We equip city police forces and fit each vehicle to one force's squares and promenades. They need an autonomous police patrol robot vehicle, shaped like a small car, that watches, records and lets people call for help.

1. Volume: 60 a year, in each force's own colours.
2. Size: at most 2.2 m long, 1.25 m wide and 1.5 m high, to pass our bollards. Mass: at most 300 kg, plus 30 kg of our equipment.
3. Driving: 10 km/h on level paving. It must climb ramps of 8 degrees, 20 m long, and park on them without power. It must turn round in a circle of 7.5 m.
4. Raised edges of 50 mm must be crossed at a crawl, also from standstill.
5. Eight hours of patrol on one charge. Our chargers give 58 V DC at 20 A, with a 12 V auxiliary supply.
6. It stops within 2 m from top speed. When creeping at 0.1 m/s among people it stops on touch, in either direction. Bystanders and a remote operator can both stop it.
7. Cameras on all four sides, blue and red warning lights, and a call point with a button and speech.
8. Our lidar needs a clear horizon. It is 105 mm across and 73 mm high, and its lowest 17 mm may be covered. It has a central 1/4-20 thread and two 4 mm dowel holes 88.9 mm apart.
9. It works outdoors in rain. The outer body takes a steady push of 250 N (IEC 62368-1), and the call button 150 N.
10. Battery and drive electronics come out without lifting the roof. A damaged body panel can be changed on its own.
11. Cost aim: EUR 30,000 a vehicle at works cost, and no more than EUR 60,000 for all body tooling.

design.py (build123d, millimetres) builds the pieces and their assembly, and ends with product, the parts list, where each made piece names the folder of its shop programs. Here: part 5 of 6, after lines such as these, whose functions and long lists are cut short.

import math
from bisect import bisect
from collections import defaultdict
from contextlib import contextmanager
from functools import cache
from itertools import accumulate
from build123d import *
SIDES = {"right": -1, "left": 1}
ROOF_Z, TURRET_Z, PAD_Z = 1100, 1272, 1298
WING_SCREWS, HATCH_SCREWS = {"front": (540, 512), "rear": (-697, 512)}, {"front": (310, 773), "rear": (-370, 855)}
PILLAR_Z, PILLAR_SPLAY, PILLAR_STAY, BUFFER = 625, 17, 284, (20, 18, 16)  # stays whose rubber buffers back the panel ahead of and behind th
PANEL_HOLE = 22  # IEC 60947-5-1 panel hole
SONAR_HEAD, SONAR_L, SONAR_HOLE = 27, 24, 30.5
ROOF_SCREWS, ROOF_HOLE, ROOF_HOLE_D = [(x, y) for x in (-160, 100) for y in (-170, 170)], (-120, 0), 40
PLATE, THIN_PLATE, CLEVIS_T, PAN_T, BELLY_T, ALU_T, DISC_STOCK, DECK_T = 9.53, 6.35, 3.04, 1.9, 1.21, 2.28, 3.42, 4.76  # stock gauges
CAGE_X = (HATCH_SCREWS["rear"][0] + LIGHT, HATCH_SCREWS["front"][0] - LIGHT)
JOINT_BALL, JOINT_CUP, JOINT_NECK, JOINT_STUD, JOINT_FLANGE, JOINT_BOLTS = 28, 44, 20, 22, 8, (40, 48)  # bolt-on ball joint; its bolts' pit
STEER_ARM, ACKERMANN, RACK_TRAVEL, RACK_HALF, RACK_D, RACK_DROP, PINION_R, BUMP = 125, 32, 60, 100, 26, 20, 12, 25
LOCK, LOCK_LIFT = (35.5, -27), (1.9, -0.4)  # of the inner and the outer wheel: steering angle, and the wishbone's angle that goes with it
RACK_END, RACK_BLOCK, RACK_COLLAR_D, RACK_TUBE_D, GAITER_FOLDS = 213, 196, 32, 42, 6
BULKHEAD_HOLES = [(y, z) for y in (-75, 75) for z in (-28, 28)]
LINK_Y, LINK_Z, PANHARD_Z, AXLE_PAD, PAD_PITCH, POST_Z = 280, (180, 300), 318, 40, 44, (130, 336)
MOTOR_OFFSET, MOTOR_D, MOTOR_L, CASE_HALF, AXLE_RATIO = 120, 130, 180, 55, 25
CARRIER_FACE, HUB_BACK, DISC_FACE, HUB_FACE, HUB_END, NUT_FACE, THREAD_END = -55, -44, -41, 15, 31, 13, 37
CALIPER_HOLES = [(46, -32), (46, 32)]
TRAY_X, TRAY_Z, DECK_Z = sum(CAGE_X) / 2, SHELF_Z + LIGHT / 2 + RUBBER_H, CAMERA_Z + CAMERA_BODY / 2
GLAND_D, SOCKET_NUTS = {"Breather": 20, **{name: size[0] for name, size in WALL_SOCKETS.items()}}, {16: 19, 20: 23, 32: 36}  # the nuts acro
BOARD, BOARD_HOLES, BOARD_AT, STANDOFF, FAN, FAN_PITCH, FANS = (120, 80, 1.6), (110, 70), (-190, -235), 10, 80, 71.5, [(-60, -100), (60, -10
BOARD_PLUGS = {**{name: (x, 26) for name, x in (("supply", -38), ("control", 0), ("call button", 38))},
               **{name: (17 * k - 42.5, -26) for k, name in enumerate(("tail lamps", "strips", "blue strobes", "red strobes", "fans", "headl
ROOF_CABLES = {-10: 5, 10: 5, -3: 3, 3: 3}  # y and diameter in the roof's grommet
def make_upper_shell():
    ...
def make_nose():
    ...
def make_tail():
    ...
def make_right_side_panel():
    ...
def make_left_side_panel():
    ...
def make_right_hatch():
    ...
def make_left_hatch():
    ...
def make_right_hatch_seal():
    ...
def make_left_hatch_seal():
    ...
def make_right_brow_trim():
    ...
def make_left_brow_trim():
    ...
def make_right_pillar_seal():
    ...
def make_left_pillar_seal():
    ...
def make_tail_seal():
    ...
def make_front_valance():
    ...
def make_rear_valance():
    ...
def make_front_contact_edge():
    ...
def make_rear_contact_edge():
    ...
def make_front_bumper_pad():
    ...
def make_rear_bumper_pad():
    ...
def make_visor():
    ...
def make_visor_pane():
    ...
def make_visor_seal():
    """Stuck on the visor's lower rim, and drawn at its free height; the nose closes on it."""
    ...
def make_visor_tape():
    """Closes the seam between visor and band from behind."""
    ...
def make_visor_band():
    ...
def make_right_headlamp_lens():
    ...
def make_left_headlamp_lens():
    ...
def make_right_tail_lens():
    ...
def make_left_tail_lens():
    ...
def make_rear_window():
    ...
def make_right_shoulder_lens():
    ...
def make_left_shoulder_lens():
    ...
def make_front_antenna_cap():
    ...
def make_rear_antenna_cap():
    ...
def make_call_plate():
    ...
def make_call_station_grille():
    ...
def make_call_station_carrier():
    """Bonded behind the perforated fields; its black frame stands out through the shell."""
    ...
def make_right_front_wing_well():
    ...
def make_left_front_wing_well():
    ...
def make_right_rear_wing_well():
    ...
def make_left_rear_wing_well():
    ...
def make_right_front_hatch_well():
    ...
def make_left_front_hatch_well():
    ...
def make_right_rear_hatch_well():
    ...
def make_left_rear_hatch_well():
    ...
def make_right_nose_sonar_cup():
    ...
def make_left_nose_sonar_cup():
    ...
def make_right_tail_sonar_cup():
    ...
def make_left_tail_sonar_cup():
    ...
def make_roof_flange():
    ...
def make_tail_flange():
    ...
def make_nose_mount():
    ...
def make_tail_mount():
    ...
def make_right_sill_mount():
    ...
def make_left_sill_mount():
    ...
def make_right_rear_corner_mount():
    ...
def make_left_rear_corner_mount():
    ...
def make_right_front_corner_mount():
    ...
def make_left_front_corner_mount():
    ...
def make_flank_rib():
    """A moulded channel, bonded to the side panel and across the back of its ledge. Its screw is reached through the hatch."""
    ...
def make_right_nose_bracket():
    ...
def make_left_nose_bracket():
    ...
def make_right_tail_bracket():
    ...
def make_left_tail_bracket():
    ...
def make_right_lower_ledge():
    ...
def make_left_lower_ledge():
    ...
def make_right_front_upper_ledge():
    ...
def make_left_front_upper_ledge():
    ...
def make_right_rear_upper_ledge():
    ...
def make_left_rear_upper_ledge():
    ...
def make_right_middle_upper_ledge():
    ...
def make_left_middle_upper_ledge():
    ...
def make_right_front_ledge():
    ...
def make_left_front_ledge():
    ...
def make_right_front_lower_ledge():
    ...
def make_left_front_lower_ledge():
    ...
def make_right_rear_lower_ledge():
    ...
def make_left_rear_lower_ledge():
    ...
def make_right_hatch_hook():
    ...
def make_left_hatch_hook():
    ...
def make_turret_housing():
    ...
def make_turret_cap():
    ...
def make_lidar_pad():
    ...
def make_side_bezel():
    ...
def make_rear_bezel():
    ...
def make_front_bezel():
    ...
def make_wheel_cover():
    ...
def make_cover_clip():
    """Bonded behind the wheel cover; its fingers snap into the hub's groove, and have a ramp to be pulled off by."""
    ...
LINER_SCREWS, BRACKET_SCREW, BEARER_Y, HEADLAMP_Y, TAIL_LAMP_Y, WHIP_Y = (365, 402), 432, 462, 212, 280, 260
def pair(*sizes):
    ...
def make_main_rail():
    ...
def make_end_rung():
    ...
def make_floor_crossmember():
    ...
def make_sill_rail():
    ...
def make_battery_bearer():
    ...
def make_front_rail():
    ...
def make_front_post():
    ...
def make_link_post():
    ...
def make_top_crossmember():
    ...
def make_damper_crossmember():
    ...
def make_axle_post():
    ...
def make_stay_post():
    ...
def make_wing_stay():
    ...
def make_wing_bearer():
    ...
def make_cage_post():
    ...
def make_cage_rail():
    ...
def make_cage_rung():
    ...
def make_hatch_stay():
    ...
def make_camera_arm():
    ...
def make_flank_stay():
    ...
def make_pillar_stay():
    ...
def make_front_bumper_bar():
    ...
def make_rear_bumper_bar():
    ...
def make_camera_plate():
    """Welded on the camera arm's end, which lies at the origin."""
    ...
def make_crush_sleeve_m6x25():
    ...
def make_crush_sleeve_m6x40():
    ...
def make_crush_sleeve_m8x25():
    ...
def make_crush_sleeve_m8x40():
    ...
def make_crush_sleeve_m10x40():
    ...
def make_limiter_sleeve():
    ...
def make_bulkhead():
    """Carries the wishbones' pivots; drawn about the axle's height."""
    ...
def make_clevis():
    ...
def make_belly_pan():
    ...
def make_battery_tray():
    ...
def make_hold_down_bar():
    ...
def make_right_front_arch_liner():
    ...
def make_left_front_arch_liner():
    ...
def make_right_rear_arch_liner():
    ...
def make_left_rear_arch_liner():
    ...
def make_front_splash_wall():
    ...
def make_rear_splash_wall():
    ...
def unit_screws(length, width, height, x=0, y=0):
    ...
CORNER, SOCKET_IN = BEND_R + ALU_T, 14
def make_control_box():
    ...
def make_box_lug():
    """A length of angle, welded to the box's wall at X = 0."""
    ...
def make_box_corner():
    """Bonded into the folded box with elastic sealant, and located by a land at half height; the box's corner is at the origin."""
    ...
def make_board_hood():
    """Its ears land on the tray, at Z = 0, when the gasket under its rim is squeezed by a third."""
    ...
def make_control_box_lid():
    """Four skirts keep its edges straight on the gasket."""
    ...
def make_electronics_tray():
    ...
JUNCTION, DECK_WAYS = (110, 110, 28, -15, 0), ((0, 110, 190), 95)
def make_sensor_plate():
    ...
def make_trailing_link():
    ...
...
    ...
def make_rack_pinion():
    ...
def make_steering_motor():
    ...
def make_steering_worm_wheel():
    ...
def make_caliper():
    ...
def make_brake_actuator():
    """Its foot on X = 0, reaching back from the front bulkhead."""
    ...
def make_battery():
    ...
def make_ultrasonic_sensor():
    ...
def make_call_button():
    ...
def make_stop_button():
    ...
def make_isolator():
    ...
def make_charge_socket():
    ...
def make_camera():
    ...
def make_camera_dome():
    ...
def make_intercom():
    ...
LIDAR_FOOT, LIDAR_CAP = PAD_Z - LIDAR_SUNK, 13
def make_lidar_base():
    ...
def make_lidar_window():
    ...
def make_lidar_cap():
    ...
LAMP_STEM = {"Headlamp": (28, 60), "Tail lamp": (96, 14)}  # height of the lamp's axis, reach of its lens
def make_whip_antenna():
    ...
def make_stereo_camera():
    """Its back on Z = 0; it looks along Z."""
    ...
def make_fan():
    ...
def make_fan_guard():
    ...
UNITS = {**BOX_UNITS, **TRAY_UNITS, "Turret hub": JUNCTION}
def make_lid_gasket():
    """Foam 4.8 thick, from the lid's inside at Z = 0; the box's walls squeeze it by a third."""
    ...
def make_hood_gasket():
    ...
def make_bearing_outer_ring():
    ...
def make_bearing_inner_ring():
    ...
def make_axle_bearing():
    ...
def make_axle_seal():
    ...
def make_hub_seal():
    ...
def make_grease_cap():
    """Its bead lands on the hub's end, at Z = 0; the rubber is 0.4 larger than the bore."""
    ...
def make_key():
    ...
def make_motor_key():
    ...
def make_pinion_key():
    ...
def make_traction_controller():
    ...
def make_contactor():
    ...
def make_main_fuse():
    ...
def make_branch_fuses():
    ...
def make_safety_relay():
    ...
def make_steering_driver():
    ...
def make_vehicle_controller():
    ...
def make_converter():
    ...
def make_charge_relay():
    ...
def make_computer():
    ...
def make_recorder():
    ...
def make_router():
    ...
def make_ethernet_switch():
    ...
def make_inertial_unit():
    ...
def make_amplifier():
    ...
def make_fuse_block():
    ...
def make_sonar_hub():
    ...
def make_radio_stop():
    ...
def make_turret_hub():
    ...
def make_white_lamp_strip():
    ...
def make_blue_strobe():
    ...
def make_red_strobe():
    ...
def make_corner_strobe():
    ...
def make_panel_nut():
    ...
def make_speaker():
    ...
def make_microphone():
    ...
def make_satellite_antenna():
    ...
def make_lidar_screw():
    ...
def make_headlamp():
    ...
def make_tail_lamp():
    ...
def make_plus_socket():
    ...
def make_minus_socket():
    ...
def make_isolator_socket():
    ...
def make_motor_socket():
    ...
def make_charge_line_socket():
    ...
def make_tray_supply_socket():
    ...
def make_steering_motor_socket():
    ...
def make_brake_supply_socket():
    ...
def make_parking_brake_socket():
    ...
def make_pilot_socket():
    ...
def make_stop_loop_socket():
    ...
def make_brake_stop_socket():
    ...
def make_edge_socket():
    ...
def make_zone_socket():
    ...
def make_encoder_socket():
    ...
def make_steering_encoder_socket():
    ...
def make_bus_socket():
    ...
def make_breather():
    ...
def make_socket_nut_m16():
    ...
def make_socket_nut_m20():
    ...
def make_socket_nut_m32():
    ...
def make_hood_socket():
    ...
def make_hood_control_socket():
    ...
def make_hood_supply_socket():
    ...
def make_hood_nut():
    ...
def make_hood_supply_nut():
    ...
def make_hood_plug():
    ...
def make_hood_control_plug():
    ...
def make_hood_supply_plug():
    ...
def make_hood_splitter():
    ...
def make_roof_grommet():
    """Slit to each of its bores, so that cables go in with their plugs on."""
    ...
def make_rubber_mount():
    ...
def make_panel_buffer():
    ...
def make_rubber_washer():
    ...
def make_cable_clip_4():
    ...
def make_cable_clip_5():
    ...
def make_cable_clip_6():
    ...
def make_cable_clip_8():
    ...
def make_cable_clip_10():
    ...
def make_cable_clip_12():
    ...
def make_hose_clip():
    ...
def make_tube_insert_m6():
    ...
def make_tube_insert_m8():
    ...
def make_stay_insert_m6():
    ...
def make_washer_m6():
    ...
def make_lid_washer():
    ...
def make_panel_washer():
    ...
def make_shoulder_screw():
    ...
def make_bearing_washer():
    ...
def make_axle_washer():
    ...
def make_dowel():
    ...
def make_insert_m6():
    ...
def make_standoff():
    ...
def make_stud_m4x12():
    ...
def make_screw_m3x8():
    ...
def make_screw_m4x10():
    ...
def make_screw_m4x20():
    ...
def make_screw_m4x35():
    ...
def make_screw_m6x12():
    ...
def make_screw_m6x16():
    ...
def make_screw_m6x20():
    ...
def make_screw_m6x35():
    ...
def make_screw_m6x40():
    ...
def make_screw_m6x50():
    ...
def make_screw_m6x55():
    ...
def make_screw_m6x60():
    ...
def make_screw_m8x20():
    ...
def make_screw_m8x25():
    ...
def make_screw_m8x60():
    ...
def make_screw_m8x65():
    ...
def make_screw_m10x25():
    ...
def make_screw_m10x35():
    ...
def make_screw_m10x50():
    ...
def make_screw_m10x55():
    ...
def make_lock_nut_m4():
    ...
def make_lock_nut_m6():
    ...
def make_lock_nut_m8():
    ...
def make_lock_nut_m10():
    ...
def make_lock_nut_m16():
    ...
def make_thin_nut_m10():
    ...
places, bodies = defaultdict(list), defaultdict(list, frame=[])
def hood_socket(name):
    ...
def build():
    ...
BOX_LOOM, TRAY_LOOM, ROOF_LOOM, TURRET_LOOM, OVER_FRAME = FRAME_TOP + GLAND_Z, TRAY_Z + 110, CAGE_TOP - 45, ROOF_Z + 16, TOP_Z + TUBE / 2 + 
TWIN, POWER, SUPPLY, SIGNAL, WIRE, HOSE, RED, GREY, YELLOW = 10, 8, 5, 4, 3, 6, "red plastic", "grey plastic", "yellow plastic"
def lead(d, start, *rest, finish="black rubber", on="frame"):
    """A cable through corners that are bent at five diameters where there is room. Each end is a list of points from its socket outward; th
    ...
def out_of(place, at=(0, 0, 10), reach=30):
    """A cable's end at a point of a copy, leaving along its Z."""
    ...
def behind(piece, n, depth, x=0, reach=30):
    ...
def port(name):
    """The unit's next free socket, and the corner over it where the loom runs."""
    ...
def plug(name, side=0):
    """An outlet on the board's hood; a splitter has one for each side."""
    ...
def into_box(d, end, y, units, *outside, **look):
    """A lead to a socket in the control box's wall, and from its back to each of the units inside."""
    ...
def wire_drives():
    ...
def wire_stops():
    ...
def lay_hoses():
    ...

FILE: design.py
def wire_tray():
    front_post, rear_post = CAGE_X[1] + 30, CAGE_X[0] + 25
    for d, name, y, source in ((TWIN, "Fuse block", 224, "Converter"), (SIGNAL, "Computer", 120, "Vehicle controller")):
        into_box(d, 1, y, source, port(name), (front_post - 110, y, TRAY_LOOM), *((front_post + 35, y, z) for z in (TRAY_LOOM, PILLAR_Z - 40)))
    for d, finish, source, loads in ((SUPPLY, RED, "Fuse block", ("Computer", "Recorder", "Router", "Ethernet switch", "Amplifier", "Sonar hub", "Radio stop")),
                                     (SIGNAL, GREY, "Computer", ("Sonar hub", "Inertial unit", "Amplifier")), (SUPPLY, "blue plastic", "Ethernet switch", ("Computer", "Recorder", "Router"))):
        for load in loads:
            lead(d, port(source), port(load), finish=finish)
    lead(SUPPLY, port("Fuse block"), plug("supply"), finish=RED)
    lead(SUPPLY, port("Computer"), plug("control"), finish=GREY)
    for name, spot in BOARD_PLUGS.items():
        lead(WIRE, [(places["Lamp board"][0] * Pos(*spot, BOARD[2])).position], [(hood_socket(name) * Pos(0, 0, -5)).position])
    lead(SIGNAL, port("Computer"), (CAGE_X[1] - 40, 0, HATCH_SCREWS["front"][1] + 22), behind("Stereo camera", 0, 0))
    lead(SIGNAL, port("Computer"), (-68, -260, TRAY_LOOM), behind("Intercom", 0, 26))
    lead(WIRE, port("Computer"), (-120, -260, TRAY_LOOM), out_of(places["Microphone"][0], (0, 0, 12)))
    lead(SIGNAL, port("Amplifier"), (-10, -290, TRAY_LOOM + 60), out_of(places["Speaker"][0], (0, 0, 26)))
    lead(WIRE, plug("call button"), behind("Call button", 0, 34))
    for n, (k, x) in enumerate(zip(SIDES.values(), (CAGE_X[1] - 25, rear_post))):
        lead(WIRE, plug("fans", k), out_of(places["Fan"][n], (0, 0, 25), 60))
        lead(WIRE, port("Router"), (rear_post, k * 200, TRAY_LOOM), out_of(places["Whip antenna"][n] * Rot(0, 90, 0), (-18, 0, 12)))
        lead(WIRE, port("Inertial unit"), (x, 150, TRAY_LOOM), (x, 150, ROOF_LOOM - 20), out_of(places["Satellite antenna"][n], (0, 0, 16), 40))
    corners = [*((380, y) for y in pair(100)), *((-420, y) for y in pair(80)), *((x, y) for y in pair(320) for x in (240, -300))]
    for n, corner in enumerate(corners):
        lead(WIRE, port("Sonar hub"), (*corner, TRAY_LOOM), behind("Ultrasonic sensor", n, SONAR_L))


def wire_lamps():
    front_post, rear_post = CAGE_X[1] + 30, CAGE_X[0] + 25
    stem = lambda piece, n: out_of(places[piece][n] * Rot(0, -90, 0), (LAMP_STEM[piece][0], 0, 24), 50)
    for n, k in enumerate(SIDES.values()):
        lead(WIRE, plug("headlamps", k), (front_post, k * 250, TRAY_LOOM), (front_post + 40, k * 250, OVER_FRAME), stem("Headlamp", n))
        lead(WIRE, plug("tail lamps", k), (rear_post, k * TAIL_LAMP_Y, TRAY_LOOM), stem("Tail lamp", n))
        strip = lambda row, x: behind("White lamp strip", 4 * n + row, 13, x, 22)
        lead(WIRE, plug("strips", k), (rear_post, k * 190, TRAY_LOOM), *((x, k * 190, ROOF_LOOM - 80) for x in (rear_post, -440)), strip(2, 40))
        lead(WIRE, strip(2, -40), strip(3, -40))
        lead(WIRE, strip(3, 40), *((x, k * 190, ROOF_LOOM) for x in (rear_post, 160)), strip(0, -40))
        lead(WIRE, strip(0, 40), strip(1, 40))


def wire_turret():
    (x, _), rear_post = ROOF_HOLE, CAGE_X[0] + 25
    for (y, d), source in zip(ROOF_CABLES.items(), (port("Fuse block"), port("Ethernet switch"), plug("blue strobes"), plug("red strobes"))):
        lead(d, source, (rear_post, y - 150, TRAY_LOOM), (rear_post, y - 150, ROOF_LOOM), (x, y, ROOF_LOOM), (x, y, ROOF_Z + 34), (x, y - 90, TURRET_LOOM), port("Turret hub"))
    for n in range(4):
        end = behind("Camera", n, 50, reach=20)
        lead(SIGNAL, end, (end[1].X, end[1].Y, TURRET_LOOM), port("Turret hub"))
    lead(SUPPLY, behind("Lidar base", 0, 0, -14, LIDAR_FOOT - TURRET_LOOM), port("Turret hub"))
    for n, y in enumerate(pair(DECK_WAYS[1])):
        for piece, x in zip(("Blue strobe", "Red strobe", "Corner strobe"), DECK_WAYS[0]):
            lead(WIRE, behind(piece, n, 13, reach=18), (x, y, DECK_Z + 22), (x, y, TURRET_LOOM), port("Turret hub"))


def build_harness():
    for lay in (wire_drives, wire_stops, lay_hoses, wire_tray, wire_lamps, wire_turret):
        lay()


if __name__ == "__main__":
    build()
    placed = lambda piece, name: [place * piece for place in places[name]]
    assembly = Compound(children=[
        *placed(make_main_rail(), "Main rail"),  # Main rail
        *placed(make_end_rung(), "End rung"),  # End rung
        *placed(make_floor_crossmember(), "Floor crossmember"),  # Floor crossmember
        *placed(make_sill_rail(), "Sill rail"),  # Sill rail
        *placed(make_battery_bearer(), "Battery bearer"),  # Battery bearer
        *placed(make_front_rail(), "Front rail"),  # Front rail
        *placed(make_front_post(), "Front post"),  # Front post

        *placed(make_link_post(), "Link post"),  # Link post
        *placed(make_top_crossmember(), "Top crossmember"),  # Top crossmember
        *placed(make_damper_crossmember(), "Damper crossmember"),  # Damper crossmember
        *placed(make_axle_post(), "Axle post"),  # Axle post
        *placed(make_stay_post(), "Stay post"),  # Stay post
        *placed(make_wing_stay(), "Wing stay"),  # Wing stay
        *placed(make_wing_bearer(), "Wing bearer"),  # Wing bearer
        *placed(make_cage_post(), "Cage post"),  # Cage post
        *placed(make_cage_rail(), "Cage rail"),  # Cage rail
        *placed(make_cage_rung(), "Cage rung"),  # Cage rung
        *placed(make_hatch_stay(), "Hatch stay"),  # Hatch stay
        *placed(make_camera_arm(), "Camera arm"),  # Camera arm
        *placed(make_flank_stay(), "Flank stay"),  # Flank stay
        *placed(make_pillar_stay(), "Pillar stay"),  # Pillar stay
        *placed(make_front_bumper_bar(), "Front bumper bar"),  # Front bumper bar
        *placed(make_rear_bumper_bar(), "Rear bumper bar"),  # Rear bumper bar
        *placed(make_front_bumper_pad(), "Front bumper pad"),  # Front bumper pad
        *placed(make_rear_bumper_pad(), "Rear bumper pad"),  # Rear bumper pad
        *placed(make_camera_plate(), "Camera plate"),  # Camera plate
        *placed(make_crush_sleeve_m6x25(), "Crush sleeve M6x25"),  # Crush sleeve M6x25
        *placed(make_crush_sleeve_m6x40(), "Crush sleeve M6x40"),  # Crush sleeve M6x40
        *placed(make_crush_sleeve_m8x25(), "Crush sleeve M8x25"),  # Crush sleeve M8x25
        *placed(make_crush_sleeve_m8x40(), "Crush sleeve M8x40"),  # Crush sleeve M8x40
        *placed(make_crush_sleeve_m10x40(), "Crush sleeve M10x40"),  # Crush sleeve M10x40
        *placed(make_bulkhead(), "Bulkhead"),  # Bulkhead
        *placed(make_clevis(), "Clevis"),  # Clevis
        *placed(make_belly_pan(), "Belly pan"),  # Belly pan
        *placed(make_battery_tray(), "Battery tray"),  # Battery tray
        *placed(make_hold_down_bar(), "Hold-down bar"),  # Hold-down bar
        *placed(make_lower_wishbone(), "Lower wishbone"),  # Lower wishbone
        *placed(make_upper_wishbone(), "Upper wishbone"),  # Upper wishbone
        *placed(make_pivot_sleeve(), "Pivot sleeve"),  # Pivot sleeve
        *placed(make_knuckle(), "Knuckle"),  # Knuckle
        *placed(make_steering_arm(), "Steering arm"),  # Steering arm
        *placed(make_caliper_bracket(), "Caliper bracket"),  # Caliper bracket
        *placed(make_trailing_link(), "Trailing link"),  # Trailing link
        *placed(make_panhard_rod(), "Panhard rod"),  # Panhard rod
        *placed(make_tie_rod(), "Tie rod"),  # Tie rod
        *placed(make_pivot_spindle(), "Pivot spindle"),  # Pivot spindle
        *placed(make_turret_post(), "Turret post"),  # Turret post
        *placed(make_stub_axle(), "Stub axle"),  # Stub axle
        *placed(make_bearing_spacer(), "Bearing spacer"),  # Bearing spacer
        *placed(make_front_hub(), "Front hub"),  # Front hub
        *placed(make_rear_hub(), "Rear hub"),  # Rear hub
        *placed(make_brake_disc(), "Brake disc"),  # Brake disc
        *placed(make_front_spring(), "Front spring"),  # Front spring
        *placed(make_rear_spring(), "Rear spring"),  # Rear spring
        *placed(make_right_front_arch_liner(), "Right front arch liner"),  # Right front arch liner
        *placed(make_left_front_arch_liner(), "Left front arch liner"),  # Left front arch liner
        *placed(make_right_rear_arch_liner(), "Right rear arch liner"),  # Right rear arch liner
        *placed(make_left_rear_arch_liner(), "Left rear arch liner"),  # Left rear arch liner
        *placed(make_front_splash_wall(), "Front splash wall"),  # Front splash wall
        *placed(make_rear_splash_wall(), "Rear splash wall"),  # Rear splash wall
        *placed(make_control_box(), "Control box"),  # Control box
        *placed(make_box_lug(), "Box lug"),  # Box lug
        *placed(make_control_box_lid(), "Control box lid"),  # Control box lid
        *placed(make_electronics_tray(), "Electronics tray"),  # Electronics tray
        *placed(make_sensor_plate(), "Sensor plate"),  # Sensor plate
        *placed(make_lamp_board(), "Lamp board"),  # Lamp board
        *placed(make_upper_shell(), "Upper shell"),  # Upper shell
        *placed(make_nose(), "Nose"),  # Nose
        *placed(make_tail(), "Tail"),  # Tail
        *placed(make_right_hatch(), "Right hatch"),  # Right hatch
        *placed(make_left_hatch(), "Left hatch"),  # Left hatch
        *placed(make_turret_housing(), "Turret housing"),  # Turret housing
        *placed(make_wheel_cover(), "Wheel cover"),  # Wheel cover
        *placed(make_right_side_panel(), "Right side panel"),  # Right side panel
        *placed(make_left_side_panel(), "Left side panel"),  # Left side panel
        *placed(make_front_valance(), "Front valance"),  # Front valance
        *placed(make_rear_valance(), "Rear valance"),  # Rear valance
        *placed(make_visor(), "Visor"),  # Visor
        *placed(make_visor_band(), "Visor band"),  # Visor band
        *placed(make_visor_pane(), "Visor pane"),  # Visor pane
        *placed(make_rear_window(), "Rear window"),  # Rear window
        *placed(make_right_headlamp_lens(), "Right headlamp lens"),  # Right headlamp lens
        *placed(make_left_headlamp_lens(), "Left headlamp lens"),  # Left headlamp lens
        *placed(make_right_tail_lens(), "Right tail lens"),  # Right tail lens
        *placed(make_left_tail_lens(), "Left tail lens"),  # Left tail lens
        *placed(make_turret_cap(), "Turret cap"),  # Turret cap
        *placed(make_front_antenna_cap(), "Front antenna cap"),  # Front antenna cap
        *placed(make_rear_antenna_cap(), "Rear antenna cap"),  # Rear antenna cap
        *placed(make_lidar_pad(), "Lidar pad"),  # Lidar pad
        *placed(make_call_station_grille(), "Call station grille"),  # Call station grille
        *placed(make_right_shoulder_lens(), "Right shoulder lens"),  # Right shoulder lens
        *placed(make_left_shoulder_lens(), "Left shoulder lens"),  # Left shoulder lens
        *placed(make_right_front_wing_well(), "Right front wing well"),  # Right front wing well
        *placed(make_left_front_wing_well(), "Left front wing well"),  # Left front wing well
        *placed(make_right_rear_wing_well(), "Right rear wing well"),  # Right rear wing well
        *placed(make_left_rear_wing_well(), "Left rear wing well"),  # Left rear wing well
        *placed(make_right_nose_sonar_cup(), "Right nose sonar cup"),  # Right nose sonar cup
        *placed(make_left_nose_sonar_cup(), "Left nose sonar cup"),  # Left nose sonar cup
        *placed(make_right_tail_sonar_cup(), "Right tail sonar cup"),  # Right tail sonar cup
        *placed(make_left_tail_sonar_cup(), "Left tail sonar cup"),  # Left tail sonar cup
        *placed(make_call_plate(), "Call plate"),  # Call plate
        *placed(make_call_station_carrier(), "Call station carrier"),  # Call station carrier
        *placed(make_side_bezel(), "Side bezel"),  # Side bezel
        *placed(make_rear_bezel(), "Rear bezel"),  # Rear bezel
        *placed(make_front_bezel(), "Front bezel"),  # Front bezel
        *placed(make_right_front_hatch_well(), "Right front hatch well"),  # Right front hatch well
        *placed(make_left_front_hatch_well(), "Left front hatch well"),  # Left front hatch well
        *placed(make_right_rear_hatch_well(), "Right rear hatch well"),  # Right rear hatch well
        *placed(make_left_rear_hatch_well(), "Left rear hatch well"),  # Left rear hatch well
        *placed(make_right_sill_mount(), "Right sill mount"),  # Right sill mount
        *placed(make_left_sill_mount(), "Left sill mount"),  # Left sill mount
        *placed(make_right_rear_corner_mount(), "Right rear corner mount"),  # Right rear corner mount
        *placed(make_left_rear_corner_mount(), "Left rear corner mount"),  # Left rear corner mount
        *placed(make_right_front_corner_mount(), "Right front corner mount"),  # Right front corner mount
        *placed(make_left_front_corner_mount(), "Left front corner mount"),  # Left front corner mount
        *placed(make_flank_rib(), "Flank rib"),  # Flank rib
        *placed(make_nose_mount(), "Nose mount"),  # Nose mount
        *placed(make_tail_mount(), "Tail mount"),  # Tail mount
        *placed(make_roof_flange(), "Roof flange"),  # Roof flange
        *placed(make_tail_flange(), "Tail flange"),  # Tail flange
        *placed(make_cover_clip(), "Cover clip"),  # Cover clip
        *placed(make_box_corner(), "Box corner"),  # Box corner
        *placed(make_board_hood(), "Board hood"),  # Board hood
        *placed(make_right_nose_bracket(), "Right nose bracket"),  # Right nose bracket
        *placed(make_left_nose_bracket(), "Left nose bracket"),  # Left nose bracket
        *placed(make_right_tail_bracket(), "Right tail bracket"),  # Right tail bracket
        *placed(make_left_tail_bracket(), "Left tail bracket"),  # Left tail bracket
        *placed(make_right_lower_ledge(), "Right lower ledge"),  # Right lower ledge
        *placed(make_left_lower_ledge(), "Left lower ledge"),  # Left lower ledge
        *placed(make_right_front_upper_ledge(), "Right front upper ledge"),  # Right front upper ledge
        *placed(make_left_front_upper_ledge(), "Left front upper ledge"),  # Left front upper ledge
        *placed(make_right_rear_upper_ledge(), "Right rear upper ledge"),  # Right rear upper ledge
        *placed(make_left_rear_upper_ledge(), "Left rear upper ledge"),  # Left rear upper ledge
        *placed(make_right_middle_upper_ledge(), "Right middle upper ledge"),  # Right middle upper ledge
        *placed(make_left_middle_upper_ledge(), "Left middle upper ledge"),  # Left middle upper ledge
        *placed(make_right_front_ledge(), "Right front ledge"),  # Right front ledge
        *placed(make_left_front_ledge(), "Left front ledge"),  # Left front ledge
        *placed(make_right_front_lower_ledge(), "Right front lower ledge"),  # Right front lower ledge
        *placed(make_left_front_lower_ledge(), "Left front lower ledge"),  # Left front lower ledge
        *placed(make_right_rear_lower_ledge(), "Right rear lower ledge"),  # Right rear lower ledge
        *placed(make_left_rear_lower_ledge(), "Left rear lower ledge"),  # Left rear lower ledge
        *placed(make_right_hatch_hook(), "Right hatch hook"),  # Right hatch hook
        *placed(make_left_hatch_hook(), "Left hatch hook"),  # Left hatch hook
        *placed(make_limiter_sleeve(), "Limiter sleeve"),  # Limiter sleeve
        *placed(make_tyre(), "Tyre"),  # Tyre
        *placed(make_rim(), "Rim"),  # Rim
        *placed(make_rod_end(), "Rod end"),  # Rod end
        *placed(make_rod_end_ball(), "Rod end ball"),  # Rod end ball
        *placed(make_tie_rod_end(), "Tie rod end"),  # Tie rod end
        *placed(make_tie_rod_end_ball(), "Tie rod end ball"),  # Tie rod end ball
        *placed(make_ball_joint(), "Ball joint"),  # Ball joint
        *placed(make_ball_joint_ball(), "Ball joint ball"),  # Ball joint ball
        *placed(make_front_damper_body(), "Front damper body"),  # Front damper body
        *placed(make_front_damper_rod(), "Front damper rod"),  # Front damper rod
        *placed(make_rod_end_ball(), "Front damper ball"),  # Front damper ball
        *placed(make_front_spring_seat(), "Front spring seat"),  # Front spring seat
        *placed(make_bump_stop(), "Front bump stop"),  # Front bump stop
        *placed(make_rear_damper_body(), "Rear damper body"),  # Rear damper body
        *placed(make_rear_damper_rod(), "Rear damper rod"),  # Rear damper rod
        *placed(make_rod_end_ball(), "Rear damper ball"),  # Rear damper ball
        *placed(make_rear_spring_seat(), "Rear spring seat"),  # Rear spring seat
        *placed(make_bump_stop(), "Rear bump stop"),  # Rear bump stop
        *placed(make_pivot_bush(), "Pivot bush"),  # Pivot bush
        *placed(make_bearing_outer_ring(), "Bearing outer ring"),  # Bearing outer ring
        *placed(make_bearing_inner_ring(), "Bearing inner ring"),  # Bearing inner ring
        *placed(make_hub_seal(), "Hub seal"),  # Hub seal
        *placed(make_grease_cap(), "Grease cap"),  # Grease cap
        *placed(make_axle_case(), "Axle case"),  # Axle case
        *placed(make_differential(), "Differential"),  # Differential
        *placed(make_input_gear(), "Input gear"),  # Input gear
        *placed(make_half_shaft(), "Half shaft"),  # Half shaft
        *placed(make_axle_bearing(), "Axle bearing"),  # Axle bearing
        *placed(make_axle_seal(), "Axle seal"),  # Axle seal
        *placed(make_key(), "Key"),  # Key
        *placed(make_motor_key(), "Motor key"),  # Motor key
        *placed(make_pinion_key(), "Pinion key"),  # Pinion key
        *placed(make_motor_stator(), "Motor stator"),  # Motor stator
        *placed(make_motor_rotor(), "Motor rotor"),  # Motor rotor
        *placed(make_parking_brake(), "Parking brake"),  # Parking brake
        *placed(make_parking_brake_disc(), "Parking brake disc"),  # Parking brake disc
        *placed(make_encoder(), "Encoder"),  # Encoder
        *placed(make_encoder(), "Steering encoder"),  # Steering encoder
        *placed(make_rack_housing(), "Rack housing"),  # Rack housing
        *placed(make_rack_bar(), "Rack bar"),  # Rack bar
        *placed(make_rack_pinion(), "Rack pinion"),  # Rack pinion
        *placed(make_rack_gaiter(), "Rack gaiter"),  # Rack gaiter
        *placed(make_steering_motor(), "Steering motor"),  # Steering motor
        *placed(make_steering_worm_wheel(), "Steering worm wheel"),  # Steering worm wheel
        *placed(make_caliper(), "Caliper"),  # Caliper
        *placed(make_brake_actuator(), "Brake actuator"),  # Brake actuator
        *placed(make_battery(), "Battery"),  # Battery
        *placed(make_traction_controller(), "Traction controller"),  # Traction controller
        *placed(make_contactor(), "Contactor"),  # Contactor
        *placed(make_main_fuse(), "Main fuse"),  # Main fuse
        *placed(make_branch_fuses(), "Branch fuses"),  # Branch fuses
        *placed(make_safety_relay(), "Safety relay"),  # Safety relay
        *placed(make_steering_driver(), "Steering driver"),  # Steering driver
        *placed(make_vehicle_controller(), "Vehicle controller"),  # Vehicle controller
        *placed(make_converter(), "Converter"),  # Converter
        *placed(make_charge_relay(), "Charge relay"),  # Charge relay
        *placed(make_computer(), "Computer"),  # Computer
        *placed(make_recorder(), "Recorder"),  # Recorder
        *placed(make_router(), "Router"),  # Router
        *placed(make_ethernet_switch(), "Ethernet switch"),  # Ethernet switch
        *placed(make_inertial_unit(), "Inertial unit"),  # Inertial unit
        *placed(make_amplifier(), "Amplifier"),  # Amplifier
        *placed(make_fuse_block(), "Fuse block"),  # Fuse block
        *placed(make_sonar_hub(), "Sonar hub"),  # Sonar hub
        *placed(make_radio_stop(), "Radio stop"),  # Radio stop
        *placed(make_turret_hub(), "Turret hub"),  # Turret hub
        *placed(make_white_lamp_strip(), "White lamp strip"),  # White lamp strip
        *placed(make_blue_strobe(), "Blue strobe"),  # Blue strobe
        *placed(make_red_strobe(), "Red strobe"),  # Red strobe
        *placed(make_corner_strobe(), "Corner strobe"),  # Corner strobe
        *placed(make_ultrasonic_sensor(), "Ultrasonic sensor"),  # Ultrasonic sensor
        *placed(make_front_contact_edge(), "Front contact edge"),  # Front contact edge
        *placed(make_rear_contact_edge(), "Rear contact edge"),  # Rear contact edge
        *placed(make_call_button(), "Call button"),  # Call button
        *placed(make_stop_button(), "Stop button"),  # Stop button
        *placed(make_isolator(), "Isolator"),  # Isolator
        *placed(make_charge_socket(), "Charge socket"),  # Charge socket
        *placed(make_panel_nut(), "Panel nut"),  # Panel nut
        *placed(make_camera(), "Camera"),  # Camera
        *placed(make_camera_dome(), "Camera dome"),  # Camera dome
        *placed(make_intercom(), "Intercom"),  # Intercom
        *placed(make_speaker(), "Speaker"),  # Speaker
        *placed(make_microphone(), "Microphone"),  # Microphone
        *placed(make_satellite_antenna(), "Satellite antenna"),  # Satellite antenna
        *placed(make_whip_antenna(), "Whip antenna"),  # Whip antenna
        *placed(make_lidar_base(), "Lidar base"),  # Lidar base
        *placed(make_lidar_window(), "Lidar window"),  # Lidar window
        *placed(make_lidar_cap(), "Lidar cap"),  # Lidar cap
        *placed(make_lidar_screw(), "Lidar screw"),  # Lidar screw
        *placed(make_headlamp(), "Headlamp"),  # Headlamp
        *placed(make_tail_lamp(), "Tail lamp"),  # Tail lamp
        *placed(make_stereo_camera(), "Stereo camera"),  # Stereo camera
        *placed(make_fan(), "Fan"),  # Fan
        *placed(make_fan_guard(), "Fan guard"),  # Fan guard
        *placed(make_plus_socket(), "Plus socket"),  # Plus socket
        *placed(make_minus_socket(), "Minus socket"),  # Minus socket
        *placed(make_isolator_socket(), "Isolator socket"),  # Isolator socket
        *placed(make_motor_socket(), "Motor socket"),  # Motor socket
        *placed(make_charge_line_socket(), "Charge line socket"),  # Charge line socket
        *placed(make_tray_supply_socket(), "Tray supply socket"),  # Tray supply socket
        *placed(make_steering_motor_socket(), "Steering motor socket"),  # Steering motor socket
        *placed(make_brake_supply_socket(), "Brake supply socket"),  # Brake supply socket
        *placed(make_parking_brake_socket(), "Parking brake socket"),  # Parking brake socket
        *placed(make_pilot_socket(), "Pilot socket"),  # Pilot socket
        *placed(make_stop_loop_socket(), "Stop loop socket"),  # Stop loop socket
        *placed(make_brake_stop_socket(), "Brake stop socket"),  # Brake stop socket
        *placed(make_edge_socket(), "Edge socket"),  # Edge socket
        *placed(make_zone_socket(), "Zone socket"),  # Zone socket
        *placed(make_encoder_socket(), "Encoder socket"),  # Encoder socket
        *placed(make_steering_encoder_socket(), "Steering encoder socket"),  # Steering encoder socket
        *placed(make_bus_socket(), "Bus socket"),  # Bus socket
        *placed(make_breather(), "Breather"),  # Breather
        *placed(make_socket_nut_m16(), "Socket nut M16"),  # Socket nut M16
        *placed(make_socket_nut_m20(), "Socket nut M20"),  # Socket nut M20
        *placed(make_socket_nut_m32(), "Socket nut M32"),  # Socket nut M32
        *placed(make_hood_supply_socket(), "Hood supply socket"),  # Hood supply socket
        *placed(make_hood_supply_nut(), "Hood supply nut"),  # Hood supply nut
        *placed(make_hood_supply_plug(), "Hood supply plug"),  # Hood supply plug
        *placed(make_hood_control_socket(), "Hood control socket"),  # Hood control socket
        *placed(make_hood_control_plug(), "Hood control plug"),  # Hood control plug
        *placed(make_hood_socket(), "Hood socket"),  # Hood socket
        *placed(make_hood_nut(), "Hood nut"),  # Hood nut
        *placed(make_hood_plug(), "Hood plug"),  # Hood plug
        *placed(make_hood_splitter(), "Hood splitter"),  # Hood splitter
        *placed(make_roof_grommet(), "Roof grommet"),  # Roof grommet
        *placed(make_rubber_mount(), "Rubber mount"),  # Rubber mount
        *placed(make_panel_buffer(), "Panel buffer"),  # Panel buffer
        *placed(make_rubber_washer(), "Rubber washer"),  # Rubber washer
        *placed(make_lid_gasket(), "Lid gasket"),  # Lid gasket
        *placed(make_hood_gasket(), "Hood gasket"),  # Hood gasket
        *placed(make_cable_clip_4(), "Cable clip 4"),  # Cable clip 4
        *placed(make_cable_clip_5(), "Cable clip 5"),  # Cable clip 5
        *placed(make_cable_clip_6(), "Cable clip 6"),  # Cable clip 6
        *placed(make_cable_clip_8(), "Cable clip 8"),  # Cable clip 8
        *placed(make_cable_clip_10(), "Cable clip 10"),  # Cable clip 10
        *placed(make_cable_clip_12(), "Cable clip 12"),  # Cable clip 12
        *placed(make_hose_clip(), "Hose clip"),  # Hose clip
        *placed(make_right_hatch_seal(), "Right hatch seal"),  # Right hatch seal
        *placed(make_left_hatch_seal(), "Left hatch seal"),  # Left hatch seal
        *placed(make_right_brow_trim(), "Right brow trim"),  # Right brow trim
        *placed(make_left_brow_trim(), "Left brow trim"),  # Left brow trim
        *placed(make_right_pillar_seal(), "Right pillar seal"),  # Right pillar seal
        *placed(make_left_pillar_seal(), "Left pillar seal"),  # Left pillar seal
        *placed(make_tail_seal(), "Tail seal"),  # Tail seal
        *placed(make_visor_seal(), "Visor seal"),  # Visor seal
        *placed(make_visor_tape(), "Visor tape"),  # Visor tape
        *placed(make_tube_insert_m6(), "Tube insert M6"),  # Tube insert M6
        *placed(make_tube_insert_m8(), "Tube insert M8"),  # Tube insert M8
        *placed(make_stay_insert_m6(), "Stay insert M6"),  # Stay insert M6
        *placed(make_washer_m6(), "Washer M6"),  # Washer M6
        *placed(make_lid_washer(), "Lid washer"),  # Lid washer
        *placed(make_panel_washer(), "Panel washer"),  # Panel washer
        *placed(make_shoulder_screw(), "Shoulder screw"),  # Shoulder screw
        *placed(make_bearing_washer(), "Bearing washer"),  # Bearing washer
        *placed(make_axle_washer(), "Axle washer"),  # Axle washer
        *placed(make_dowel(), "Dowel"),  # Dowel
        *placed(make_insert_m6(), "Insert M6"),  # Insert M6
        *placed(make_standoff(), "Standoff"),  # Standoff
        *placed(make_stud_m4x12(), "Stud M4x12"),  # Stud M4x12
        *placed(make_screw_m3x8(), "Screw M3x8"),  # Screw M3x8
        *placed(make_screw_m4x10(), "Screw M4x10"),  # Screw M4x10
        *placed(make_screw_m4x20(), "Screw M4x20"),  # Screw M4x20
        *placed(make_screw_m4x35(), "Screw M4x35"),  # Screw M4x35
        *placed(make_screw_m6x12(), "Screw M6x12"),  # Screw M6x12
        *placed(make_screw_m6x16(), "Screw M6x16"),  # Screw M6x16
        *placed(make_screw_m6x20(), "Screw M6x20"),  # Screw M6x20
        *placed(make_screw_m6x35(), "Screw M6x35"),  # Screw M6x35
        *placed(make_screw_m6x40(), "Screw M6x40"),  # Screw M6x40
        *placed(make_screw_m6x50(), "Screw M6x50"),  # Screw M6x50
        *placed(make_screw_m6x55(), "Screw M6x55"),  # Screw M6x55
        *placed(make_screw_m6x60(), "Screw M6x60"),  # Screw M6x60
        *placed(make_screw_m8x20(), "Screw M8x20"),  # Screw M8x20
        *placed(make_screw_m8x25(), "Screw M8x25"),  # Screw M8x25
        *placed(make_screw_m8x60(), "Screw M8x60"),  # Screw M8x60
        *placed(make_screw_m8x65(), "Screw M8x65"),  # Screw M8x65
        *placed(make_wheel_bolt(), "Wheel bolt"),  # Wheel bolt
        *placed(make_screw_m10x25(), "Screw M10x25"),  # Screw M10x25
        *placed(make_screw_m10x35(), "Screw M10x35"),  # Screw M10x35
        *placed(make_screw_m10x50(), "Screw M10x50"),  # Screw M10x50
        *placed(make_screw_m10x55(), "Screw M10x55"),  # Screw M10x55
        *placed(make_lock_nut_m4(), "Lock nut M4"),  # Lock nut M4
        *placed(make_lock_nut_m6(), "Lock nut M6"),  # Lock nut M6
        *placed(make_lock_nut_m8(), "Lock nut M8"),  # Lock nut M8
        *placed(make_lock_nut_m10(), "Lock nut M10"),  # Lock nut M10
        *placed(make_lock_nut_m16(), "Lock nut M16"),  # Lock nut M16
        *placed(make_thin_nut_m10(), "Thin nut M10"),  # Thin nut M10
    ])

    S235, S355, C45, ALU = "mild steel S235", "structural steel S355", "steel C45", "aluminium 6061-T6"
    WHITE, BLACK, SMOKED, POWDER, ZINC = "#f2f3f5 paint", "#121318 paint", "#15181c plastic", "#2b2d30 paint", "zinc steel"
    WHEEL = "tubeless tyre 3.00-12 on a pressed steel rim, 4 x 100, with 60 degree cone seats for M12; seats and hub face unpainted"
    ROD_END_10, BALL_JOINT = "rod end M10, ISO 12240-4, with spacers", "sealed load-carrying suspension ball joint, bolt-on, ball 28, stud M16, pull-out 20 kN"
    HIGH_ANGLE_END = "high-misalignment rod end M10 with spacers, 24 degrees each way"
    WHEEL_BEARING = "sealed ball bearing 6204-2RS, 20 x 47 x 14, clearance C3"
    FRONT_DAMPER, REAR_DAMPER = "coil-over damper 200 x 25 with spherical eyes, bump stop and rebound buffer", "coil-over damper 220 x 50 with spherical eyes, bump stop and rebound buffer"
    AXLE = "electric axle: two-stage helical gearbox 25:1 with differential and half shafts"
    MOTOR, PARKING_BRAKE = "brushless motor 48 V 1200 W, 3000 rpm, with Hall sensors, IP67", "enclosed spring-applied brake 12 N m, 12 V 25 W, with release screws, IP66"
    RACK, STEERING_MOTOR = "rack and pinion steering unit with clamped gaiters, 120 stroke", "worm gear motor 48 V 200 W, 20:1, IP65"
    CAMERA, LIDAR = "wide-angle night-vision network camera, PoE 4 W, IP66", "16-line lidar 12 V 9 W, IP67"
    SEAM_STRIP, TRIM_STRIP = "self-adhesive EPDM foam seal strip 4 x 3", "self-adhesive EPDM trim strip 20 x 4, trimmed to fit"
    CONTACT_EDGE = "self-adhesive contact safety edge 22 x 14, ISO 13856-2, 2 mm switching travel, with end resistor, IP67"
    PITCH = {4: 0.7, 6: 1, 6.35: 1.27, 8: 1.25, 10: 1.5, 16: 2, 20: 1.5, 22: 1}

    def made(folder, material, finish):
        return {"folder": folder, "material": material, "finish": finish}

    def bought(name, *look, **more):
        return {"bought": name, **dict(zip(("finish", "material", "grams"), look)), **more}

    def thread(d, start, end, male=False, pitch=None):
        return {"male": male, "d": d, "pitch": pitch or PITCH[d], "from": start, "to": end}

    def tapped(d, spots, z, depth):
        return [thread(d, (*p, z), (*p, z + depth)) for p in spots]

    def steered(way):
        """Near full lock to the left (1) or right (-1), or straight ahead, with both front tyres on the road."""
        return {"steering rack": way * (5 - RACK_TRAVEL), **{f"front {side} suspension": abs(way) * LOCK_LIFT[k != way] for side, k in SIDES.items()}}

    def unit_threads(name):
        return tapped(4, unit_screws(*UNITS[name][:3]), 0, 10)

    def gland_thread(piece):
        return [thread(GLAND_D[piece], (0, 0, 0), (0, 0, -SOCKET_IN), True, 1.5)]

    def coded(piece, kind, colour="black", grams=24):
        return {piece: bought(f"{kind}, panel thread M{GLAND_D[piece]} x 1.5, with its plug, touch-proof, IP67", f"{colour} plastic", "PA6", grams, threads=gland_thread(piece))}

    PANEL_THREAD = [thread(PANEL_HOLE, (0, 0, -3), (0, 0, -34), True)]
    AXLE_THREADS = [*(thread(10, (AXLE_PAD, y, z), (AXLE_PAD - 24, y, z)) for y in pair(PAD_PITCH / 2) for z in pair(LINK_Y)),
                    *tapped(8, [(x - MOTOR_OFFSET, y) for x in pair(MOTOR_PITCH / 2) for y in pair(MOTOR_PITCH / 2)], CASE_HALF, -16),
                    *tapped(8, CALIPER_HOLES, AXLE_END - PLATE, PLATE), *tapped(8, CALIPER_HOLES, PLATE - AXLE_END, -PLATE)]
    RACK_THREADS = [*(thread(8, (RACK_FEET, y, z), (RACK_FEET - 18, y, z)) for y, z in BULKHEAD_HOLES), *tapped(6, [(PINION_X, y) for y in pair(TOWER_PITCH / 2)], TOWER, -12)]

    product = {
        "name": "Autonomous police patrol vehicle",
        "yearly": 60,
        "pieces": {
            "Main rail": made("main_rail", S235, POWDER),
            "End rung": made("end_rung", S235, POWDER),
            "Floor crossmember": made("floor_crossmember", S235, POWDER),
            "Sill rail": made("sill_rail", S235, POWDER),
            "Battery bearer": made("battery_bearer", S235, POWDER),
            "Front rail": made("front_rail", S235, POWDER),
            "Front post": made("front_post", S235, POWDER),
            "Link post": made("link_post", S235, POWDER),
            "Top crossmember": made("top_crossmember", S235, POWDER),
            "Damper crossmember": made("damper_crossmember", S235, POWDER),
            "Axle post": made("axle_post", S235, POWDER),
            "Stay post": made("stay_post", S355, POWDER),
            "Wing stay": made("wing_stay", S355, POWDER),
            "Wing bearer": made("wing_bearer", S355, POWDER),
            "Cage post": made("cage_post", S235, POWDER),
            "Cage rail": made("cage_rail", S235, POWDER),
            "Cage rung": made("cage_rung", S235, POWDER),
            "Hatch stay": made("hatch_stay", S235, POWDER),
            "Camera arm": made("camera_arm", S235, POWDER),
            "Flank stay": made("flank_stay", S235, POWDER),
            "Pillar stay": made("pillar_stay", S235, POWDER),
            "Front bumper bar": made("front_bumper_bar", S235, POWDER),
            "Rear bumper bar": made("rear_bumper_bar", S235, POWDER),
            "Front bumper pad": made("front_bumper_pad", "foam", "black rubber"),
            "Rear bumper pad": made("rear_bumper_pad", "foam", "black rubber"),
            "Camera plate": made("camera_plate", S235, POWDER),
            "Crush sleeve M6x25": made("crush_sleeve_m6x25", S235, POWDER),
            "Crush sleeve M6x40": made("crush_sleeve_m6x40", S235, POWDER),
            "Crush sleeve M8x25": made("crush_sleeve_m8x25", S235, POWDER),
            "Crush sleeve M8x40": made("crush_sleeve_m8x40", S235, POWDER),
            "Crush sleeve M10x40": made("crush_sleeve_m10x40", S235, POWDER),
            "Bulkhead": made("bulkhead", S235, POWDER),
            "Clevis": made("clevis", S235, POWDER),
            "Belly pan": made("belly_pan", S235, POWDER),
            "Battery tray": made("battery_tray", S235, POWDER),
            "Hold-down bar": made("hold_down_bar", S235, POWDER),
            "Lower wishbone": made("lower_wishbone", S355, POWDER),
            "Upper wishbone": made("upper_wishbone", S355, POWDER),
            "Pivot sleeve": made("pivot_sleeve", S355, POWDER),
            "Knuckle": made("knuckle", S355, POWDER),
            "Steering arm": made("steering_arm", S355, POWDER),
            "Caliper bracket": made("caliper_bracket", S355, POWDER),
            "Trailing link": made("trailing_link", C45, ZINC),
            "Panhard rod": made("panhard_rod", C45, ZINC),
            "Tie rod": made("tie_rod", C45, ZINC),
            "Pivot spindle": made("pivot_spindle", "hardened shaft steel", ZINC),
            "Turret post": made("turret_post", ALU, "aluminium"),
            "Stub axle": made("stub_axle", "alloy steel 42CrMo4", ZINC),
            "Bearing spacer": made("bearing_spacer", S235, ZINC),
            "Front hub": made("front_hub", C45, ZINC),
            "Rear hub": made("rear_hub", C45, ZINC),
            "Brake disc": made("brake_disc", "stainless steel 420", "stainless steel"),
            "Front spring": made("front_spring", "spring steel", "#b02018 paint"),
            "Rear spring": made("rear_spring", "spring steel", "#b02018 paint"),
            "Right front arch liner": made("right_front_arch_liner", "PP", "black plastic"),
            "Left front arch liner": made("left_front_arch_liner", "PP", "black plastic"),
            "Right rear arch liner": made("right_rear_arch_liner", "PP", "black plastic"),
            "Left rear arch liner": made("left_rear_arch_liner", "PP", "black plastic"),
            "Front splash wall": made("front_splash_wall", "PP", "black plastic"),
            "Rear splash wall": made("rear_splash_wall", "PP", "black plastic"),
            "Control box": made("control_box", "aluminium 5052-H32", "aluminium"),

            "Box lug": made("box_lug", ALU, "aluminium"),
            "Control box lid": made("control_box_lid", "aluminium 5052-H32", "aluminium"),
            "Electronics tray": made("electronics_tray", "aluminium 5052-H32", "aluminium"),
            "Sensor plate": made("sensor_plate", ALU, "aluminium"),
            "Lamp board": made("lamp_board", "FR4", "green plastic"),
            "Upper shell": made("upper_shell", "ABS", WHITE),
            "Nose": made("nose", "ABS", WHITE),
            "Tail": made("tail", "ABS", WHITE),
            "Right hatch": made("right_hatch", "ABS", WHITE),
            "Left hatch": made("left_hatch", "ABS", WHITE),
            "Turret housing": made("turret_housing", "ABS", WHITE),
            "Wheel cover": made("wheel_cover", "ABS", WHITE),
            "Right side panel": made("right_side_panel", "ABS", BLACK),
            "Left side panel": made("left_side_panel", "ABS", BLACK),
            "Front valance": made("front_valance", "ABS", BLACK),
            "Rear valance": made("rear_valance", "ABS", BLACK),
            "Visor": made("visor", "PC", SMOKED),
            "Visor band": made("visor_band", "PC", SMOKED),
            "Visor pane": made("visor_pane", "PC", SMOKED),  # a grade that is clear to infrared
            "Rear window": made("rear_window", "PC", SMOKED),
            "Right headlamp lens": made("right_headlamp_lens", "PC", SMOKED),
            "Left headlamp lens": made("left_headlamp_lens", "PC", SMOKED),
            "Right tail lens": made("right_tail_lens", "PC", SMOKED),
            "Left tail lens": made("left_tail_lens", "PC", SMOKED),
            "Turret cap": made("turret_cap", "PC", SMOKED),
            "Front antenna cap": made("front_antenna_cap", "PA12", WHITE),
            "Rear antenna cap": made("rear_antenna_cap", "PA12", WHITE),
            "Lidar pad": made("lidar_pad", "PA12", WHITE),
            "Call station grille": made("call_station_grille", "PA12", WHITE),
            "Right shoulder lens": made("right_shoulder_lens", "PA12", BLACK),
            "Left shoulder lens": made("left_shoulder_lens", "PA12", BLACK),
            "Right front wing well": made("right_front_wing_well", "PA12", BLACK),
            "Left front wing well": made("left_front_wing_well", "PA12", BLACK),
            "Right rear wing well": made("right_rear_wing_well", "PA12", BLACK),
            "Left rear wing well": made("left_rear_wing_well", "PA12", BLACK),
            "Right nose sonar cup": made("right_nose_sonar_cup", "PA12", WHITE),
            "Left nose sonar cup": made("left_nose_sonar_cup", "PA12", WHITE),
            "Right tail sonar cup": made("right_tail_sonar_cup", "PA12", WHITE),
            "Left tail sonar cup": made("left_tail_sonar_cup", "PA12", WHITE),
            "Call plate": made("call_plate", "PA12", BLACK),
            "Call station carrier": made("call_station_carrier", "PA12", BLACK),
            "Side bezel": made("side_bezel", "PA12", BLACK),
            "Rear bezel": made("rear_bezel", "PA12", BLACK),
            "Front bezel": made("front_bezel", "PA12", BLACK),
            "Right front hatch well": made("right_front_hatch_well", "PA12", "grey plastic"),
            "Left front hatch well": made("left_front_hatch_well", "PA12", "grey plastic"),
            "Right rear hatch well": made("right_rear_hatch_well", "PA12", "grey plastic"),
            "Left rear hatch well": made("left_rear_hatch_well", "PA12", "grey plastic"),
            "Right sill mount": made("right_sill_mount", "PA12", "grey plastic"),
            "Left sill mount": made("left_sill_mount", "PA12", "grey plastic"),
            "Right rear corner mount": made("right_rear_corner_mount", "PA12", "grey plastic"),
            "Left rear corner mount": made("left_rear_corner_mount", "PA12", "grey plastic"),
            "Right front corner mount": made("right_front_corner_mount", "PA12", "grey plastic"),
            "Left front corner mount": made("left_front_corner_mount", "PA12", "grey plastic"),
            "Flank rib": made("flank_rib", "ABS", "black plastic"),
            "Nose mount": made("nose_mount", "PA12", "grey plastic"),
            "Tail mount": made("tail_mount", "PA12", "grey plastic"),
            "Roof flange": made("roof_flange", "PA12", "grey plastic"),
            "Tail flange": made("tail_flange", "PA12", "grey plastic"),
            "Cover clip": made("cover_clip", "PA12", "grey plastic"),
            "Box corner": made("box_corner", "PA12", "grey plastic"),
            "Board hood": made("board_hood", "PA12", "grey plastic"),
            "Right nose bracket": made("right_nose_bracket", "PA12", "grey plastic"),
            "Left nose bracket": made("left_nose_bracket", "PA12", "grey plastic"),
            "Right tail bracket": made("right_tail_bracket", "PA12", "grey plastic"),
            "Left tail bracket": made("left_tail_bracket", "PA12", "grey plastic"),
            "Right lower ledge": made("right_lower_ledge", "PA12", "grey plastic"),
            "Left lower ledge": made("left_lower_ledge", "PA12", "grey plastic"),
            "Right front upper ledge": made("right_front_upper_ledge", "PA12", "grey plastic"),
            "Left front upper ledge": made("left_front_upper_ledge", "PA12", "grey plastic"),
            "Right rear upper ledge": made("right_rear_upper_ledge", "PA12", "grey plastic"),
            "Left rear upper ledge": made("left_rear_upper_ledge", "PA12", "grey plastic"),
            "Right middle upper ledge": made("right_middle_upper_ledge", "PA12", "grey plastic"),
            "Left middle upper ledge": made("left_middle_upper_ledge", "PA12", "grey plastic"),
            "Right front ledge": made("right_front_ledge", "PA12", "grey plastic"),
            "Left front ledge": made("left_front_ledge", "PA12", "grey plastic"),
            "Right front lower ledge": made("right_front_lower_ledge", "PA12", "grey plastic"),
            "Left front lower ledge": made("left_front_lower_ledge", "PA12", "grey plastic"),
            "Right rear lower ledge": made("right_rear_lower_ledge", "PA12", "grey plastic"),
            "Left rear lower ledge": made("left_rear_lower_ledge", "PA12", "grey plastic"),
            "Right hatch hook": made("right_hatch_hook", "PA12", "grey plastic"),
            "Left hatch hook": made("left_hatch_hook", "PA12", "grey plastic"),
            "Limiter sleeve": made("limiter_sleeve", S235, ZINC),
            "Tyre": bought(WHEEL, "black rubber", "rubber", 2600),
            "Rim": bought(WHEEL, POWDER, "steel", 3000),
            "Rod end": bought(ROD_END_10, ZINC, "steel", 45, threads=[thread(10, (0, 0, 17), (0, 0, ROD_END[4]), True)]),
            "Rod end ball": bought(ROD_END_10, "steel", "steel", 25),
            "Tie rod end": bought(HIGH_ANGLE_END, ZINC, "steel", 45, threads=[thread(10, (0, 0, 18), (0, 0, TIE_ROD_END[4]), True)]),
            "Tie rod end ball": bought(HIGH_ANGLE_END, "steel", "steel", 35),
            "Ball joint": bought(BALL_JOINT, ZINC, "steel", 340),
            "Ball joint ball": bought(BALL_JOINT, "steel", "steel", 150, threads=[thread(16, (0, 0, JOINT_NECK), (0, 0, JOINT_NECK + JOINT_STUD), True)]),
            "Front damper body": bought(FRONT_DAMPER, POWDER, "steel", 420),
            "Front damper rod": bought(FRONT_DAMPER, "chrome", "steel", 200),
            "Front damper ball": bought(FRONT_DAMPER, "steel", "steel", 25),
            "Front spring seat": bought(FRONT_DAMPER, ZINC, "steel", 50),
            "Front bump stop": bought(FRONT_DAMPER, "black rubber", "polyurethane rubber", 30),
            "Rear damper body": bought(REAR_DAMPER, POWDER, "steel", 420),
            "Rear damper rod": bought(REAR_DAMPER, "chrome", "steel", 200),
            "Rear damper ball": bought(REAR_DAMPER, "steel", "steel", 25),
            "Rear spring seat": bought(REAR_DAMPER, ZINC, "steel", 50),
            "Rear bump stop": bought(REAR_DAMPER, "black rubber", "polyurethane rubber", 30),
            "Pivot bush": bought("flanged sintered bronze bush 16 x 20 x 22", "bronze", "sintered bronze", 20),
            "Bearing outer ring": bought(WHEEL_BEARING, "steel", "steel", 75),
            "Bearing inner ring": bought(WHEEL_BEARING, "steel", "steel", 32),
            "Hub seal": bought("shaft seal DIN 3760 AS, 28 x 47 x 7", "black rubber", "rubber NBR", 12),
            "Grease cap": bought("press-in hub grease cap for a 47 bore, NBR on a steel ring", "black rubber", "rubber NBR", 20),
            "Axle case": bought(AXLE, "aluminium", "aluminium", 7500, threads=AXLE_THREADS),
            "Differential": bought(AXLE, "steel", "steel", 3200),
            "Input gear": bought(AXLE, "steel", "steel", 1100),
            "Half shaft": bought(AXLE, "steel", "steel", 1900, threads=[thread(16, (0, 0, NUT_FACE - 4), (0, 0, THREAD_END), True)]),
            "Axle bearing": bought(AXLE, "steel", "steel", 130),
            "Axle seal": bought(AXLE, "black rubber", "rubber NBR", 15),
            "Key": bought("parallel key DIN 6885 A 6 x 6 x 40", "steel", "steel", 11),
            "Motor key": bought("parallel key DIN 6885 A 6 x 6 x 22", "steel", "steel", 6),
            "Pinion key": bought("parallel key DIN 6885 A 5 x 5 x 25", "steel", "steel", 5),
            "Motor stator": bought(MOTOR, POWDER, "aluminium", 5600, threads=tapped(6, [tuple(p.position)[:2] for p in PolarLocations(BRAKE_PCD / 2, 3)], MOTOR_L, -14)),
            "Motor rotor": bought(MOTOR, "steel", "steel", 3000),
            "Parking brake": bought(PARKING_BRAKE, ZINC, "steel", 1700, threads=tapped(4, [(x, 0) for x in pair(ENCODER_PITCH / 2)], BRAKE_L, -10)),
            "Parking brake disc": bought(PARKING_BRAKE, "steel", "steel", 150),
            "Encoder": bought("hollow-shaft encoder, 1024 lines, 5 V, IP67", "black plastic", "ABS", 80),
            "Steering encoder": bought("absolute multi-turn encoder, hollow shaft, 5 V, IP67", "black plastic", "ABS", 90),
            "Rack housing": bought(RACK, "aluminium", "aluminium", 1100, threads=RACK_THREADS),
            "Rack bar": bought(RACK, "steel", "steel", 1600, threads=tapped(10, [(0, y) for y in pair(RACK_END)], RACK_FLAT, -20)),
            "Rack pinion": bought(RACK, "steel", "steel", 250),
            "Rack gaiter": bought(RACK, "black rubber", "rubber CR", 35),
            "Steering motor": bought(STEERING_MOTOR, POWDER, "aluminium", 2100, threads=tapped(4, [(0, y) for y in pair(ENCODER_PITCH / 2)], WORM_H, -10)),
            "Steering worm wheel": bought(STEERING_MOTOR, "bronze", "bronze", 380),
            "Caliper": bought("hydraulic two-piston brake caliper for a 180 disc", "#b02018 paint", "aluminium", 550),
            "Brake actuator": bought("electro-hydraulic brake master cylinder 12 V 60 W with reservoir and built-in driver, CAN and wired stop input, IP67", "aluminium", "aluminium", 2200, threads=[thread(8, (0, y, z), (-18, y, z)) for y, z in BULKHEAD_HOLES]),
            "Battery": bought("LiFePO4 battery pack 48 V 60 Ah in a steel case, with thermistor and BMS protection that wakes on charge, sealed plugs keyed for each pole, IP67", "#24457a paint", "steel", 32000),
            "Traction controller": bought("brushless motor controller 48 V 80 A, CAN, with quick-stop input", "aluminium", "aluminium", 1500),
            "Contactor": bought("DC contactor 48 V 100 A with precharge resistor, 12 V coil", "black plastic", "ABS", 400),
            "Main fuse": bought("fuse holder 58 V with a fuse of 80 A", "black plastic", "ABS", 150),
            "Branch fuses": bought("block of three self-resetting fuses 58 V: 15 A, 15 A and 25 A", "black plastic", "ABS", 90),
            "Safety relay": bought("safety controller 12 V: two-channel inputs for stop loop, sonar zone and charge interlock, two contact-edge inputs, instant and off-delayed relay outputs", "yellow plastic", "ABS", 200),
            "Steering driver": bought("servo driver 48 V 15 A, CAN, with a wired two-channel safe torque off (STO) input", "aluminium", "aluminium", 350),
            "Vehicle controller": bought("vehicle control unit 12 V 5 W, CAN 2.0B", "aluminium", "aluminium", 400),
            "Converter": bought("DC-DC converter 48 V to 12 V 30 A, with four fused outputs", "aluminium", "aluminium", 700),
            "Charge relay": bought("two-pole DC relay 60 V 30 A, normally open, 12 V coil, with a signal contact", "black plastic", "ABS", 150),
            "Computer": bought("fanless computer 12 V 60 W, IP65", "dark grey paint", "aluminium", 2400, threads=unit_threads("Computer")),
            "Recorder": bought("network video recorder 12 V 15 W, IP65", "dark grey paint", "aluminium", 900, threads=unit_threads("Recorder")),
            "Router": bought("5G router 12 V 8 W, IP65", "dark grey paint", "aluminium", 350, threads=unit_threads("Router")),
            "Ethernet switch": bought("Ethernet switch 12 V 5 W, IP65", "dark grey paint", "aluminium", 400, threads=unit_threads("Ethernet switch")),
            "Inertial unit": bought("inertial unit with satellite receiver 12 V 3 W, IP65", "#b02018 paint", "aluminium", 150, threads=unit_threads("Inertial unit")),
            "Amplifier": bought("audio amplifier 12 V 15 W, IP65", "aluminium", "aluminium", 250, threads=unit_threads("Amplifier")),
            "Fuse block": bought("blade fuse block 12 V, 10 ways of 7.5 A, IP65", "black plastic", "ABS", 180, threads=unit_threads("Fuse block")),
            "Sonar hub": bought("ultrasonic sensor controller 12 V 2 W, 8 channels, with a two-channel NC zone output, IP65", "black plastic", "ABS", 150, threads=unit_threads("Sonar hub")),
            "Radio stop": bought("radio emergency-stop receiver 12 V 2 W, two NC channels, IP65", "yellow plastic", "ABS", 200, threads=unit_threads("Radio stop")),
            "Turret hub": bought("PoE switch and lamp junction 12 V 3 W, IP65", "dark grey paint", "aluminium", 300, threads=unit_threads("Turret hub")),
            "White lamp strip": bought("sealed lamp bar, 6 white LEDs, 12 V 3 W", "#f1eed8 plastic", "PC", 35),
            "Blue strobe": bought("sealed strobe bar, 6 blue LEDs, 12 V 2 W", "#3424e0 plastic", "PC", 25),
            "Red strobe": bought("sealed strobe bar, 6 red LEDs, 12 V 2 W", "#f04038 plastic", "PC", 25),
            "Corner strobe": bought("sealed short strobe bar, 6 blue LEDs, 12 V 2 W", "#3424e0 plastic", "PC", 25),
            "Ultrasonic sensor": bought("ultrasonic sensor 40 kHz, 0.2 to 3 m, 120 x 60 degrees, in a rubber sleeve, for a 22 hole", "#e4e4e4 plastic", "ABS", 15),
            "Front contact edge": bought(CONTACT_EDGE, "black rubber", "rubber EPDM", 260),
            "Rear contact edge": bought(CONTACT_EDGE, "black rubber", "rubber EPDM", 260),
            "Call button": bought("vandal-proof push button 22 mm, 12 V, IP67", "stainless steel", "stainless steel", 35, threads=PANEL_THREAD),
            "Stop button": bought("emergency stop button 22 mm, two NC contacts, IP65", "red plastic", "PA6", 60, threads=PANEL_THREAD),
            "Isolator": bought("battery isolator switch 48 V 100 A with sealed terminals, IP67", "red plastic", "PA6", 140, threads=PANEL_THREAD),
            "Charge socket": bought("charging socket 58 V 20 A with cap, two interlock pins and two for the charger's 12 V auxiliary supply, touch-proof, IP67", "black plastic", "PA6", 60, threads=PANEL_THREAD),
            "Panel nut": bought("panel nut M22 x 1", ZINC, "steel", 5, threads=[thread(22, (0, 0, 0), (0, 0, 4))]),
            "Camera": bought(CAMERA, "black plastic", "aluminium", 140),
            "Camera dome": bought(CAMERA, "#3a4048 plastic", "glass", 4),
            "Intercom": bought("intercom camera with infrared lamps, 5 V 2 W", "#b8b8b8 plastic", "ABS", 35),
            "Speaker": bought("sealed loudspeaker 54 mm, 4 ohm 10 W", "black plastic", "steel", 90),
            "Microphone": bought("electret microphone 10 mm, sealed", "black plastic", "ABS", 2),
            "Satellite antenna": bought("active GNSS antenna 60 mm, adhesive face", "black plastic", "ABS", 70),
            "Whip antenna": bought("5G antenna, screw base", "black plastic", "ABS", 40, threads=tapped(6, [(0, 0)], 0, 14)),
            "Lidar base": bought(LIDAR, "aluminium", "aluminium", 300, threads=tapped(6.35, [(0, 0)], 0, 9)),
            "Lidar window": bought(LIDAR, "#0a1020 plastic", "PC", 420),
            "Lidar cap": bought(LIDAR, "aluminium", "aluminium", 120),
            "Lidar screw": bought("socket cap screw 1/4-20 UNC x 5/8 in", "stainless steel", "stainless steel", 6, threads=[thread(6.35, (0, 0, 0), (0, 0, -15.9), True)]),
            "Headlamp": bought("LED spot lamp 12 V 5 W", "black plastic", "aluminium", 110, threads=tapped(6, [(0, 0)], 0, 14)),
            "Tail lamp": bought("red LED stem lamp 12 V 2 W", "red plastic", "ABS", 60, threads=tapped(6, [(0, 0)], 0, 14)),
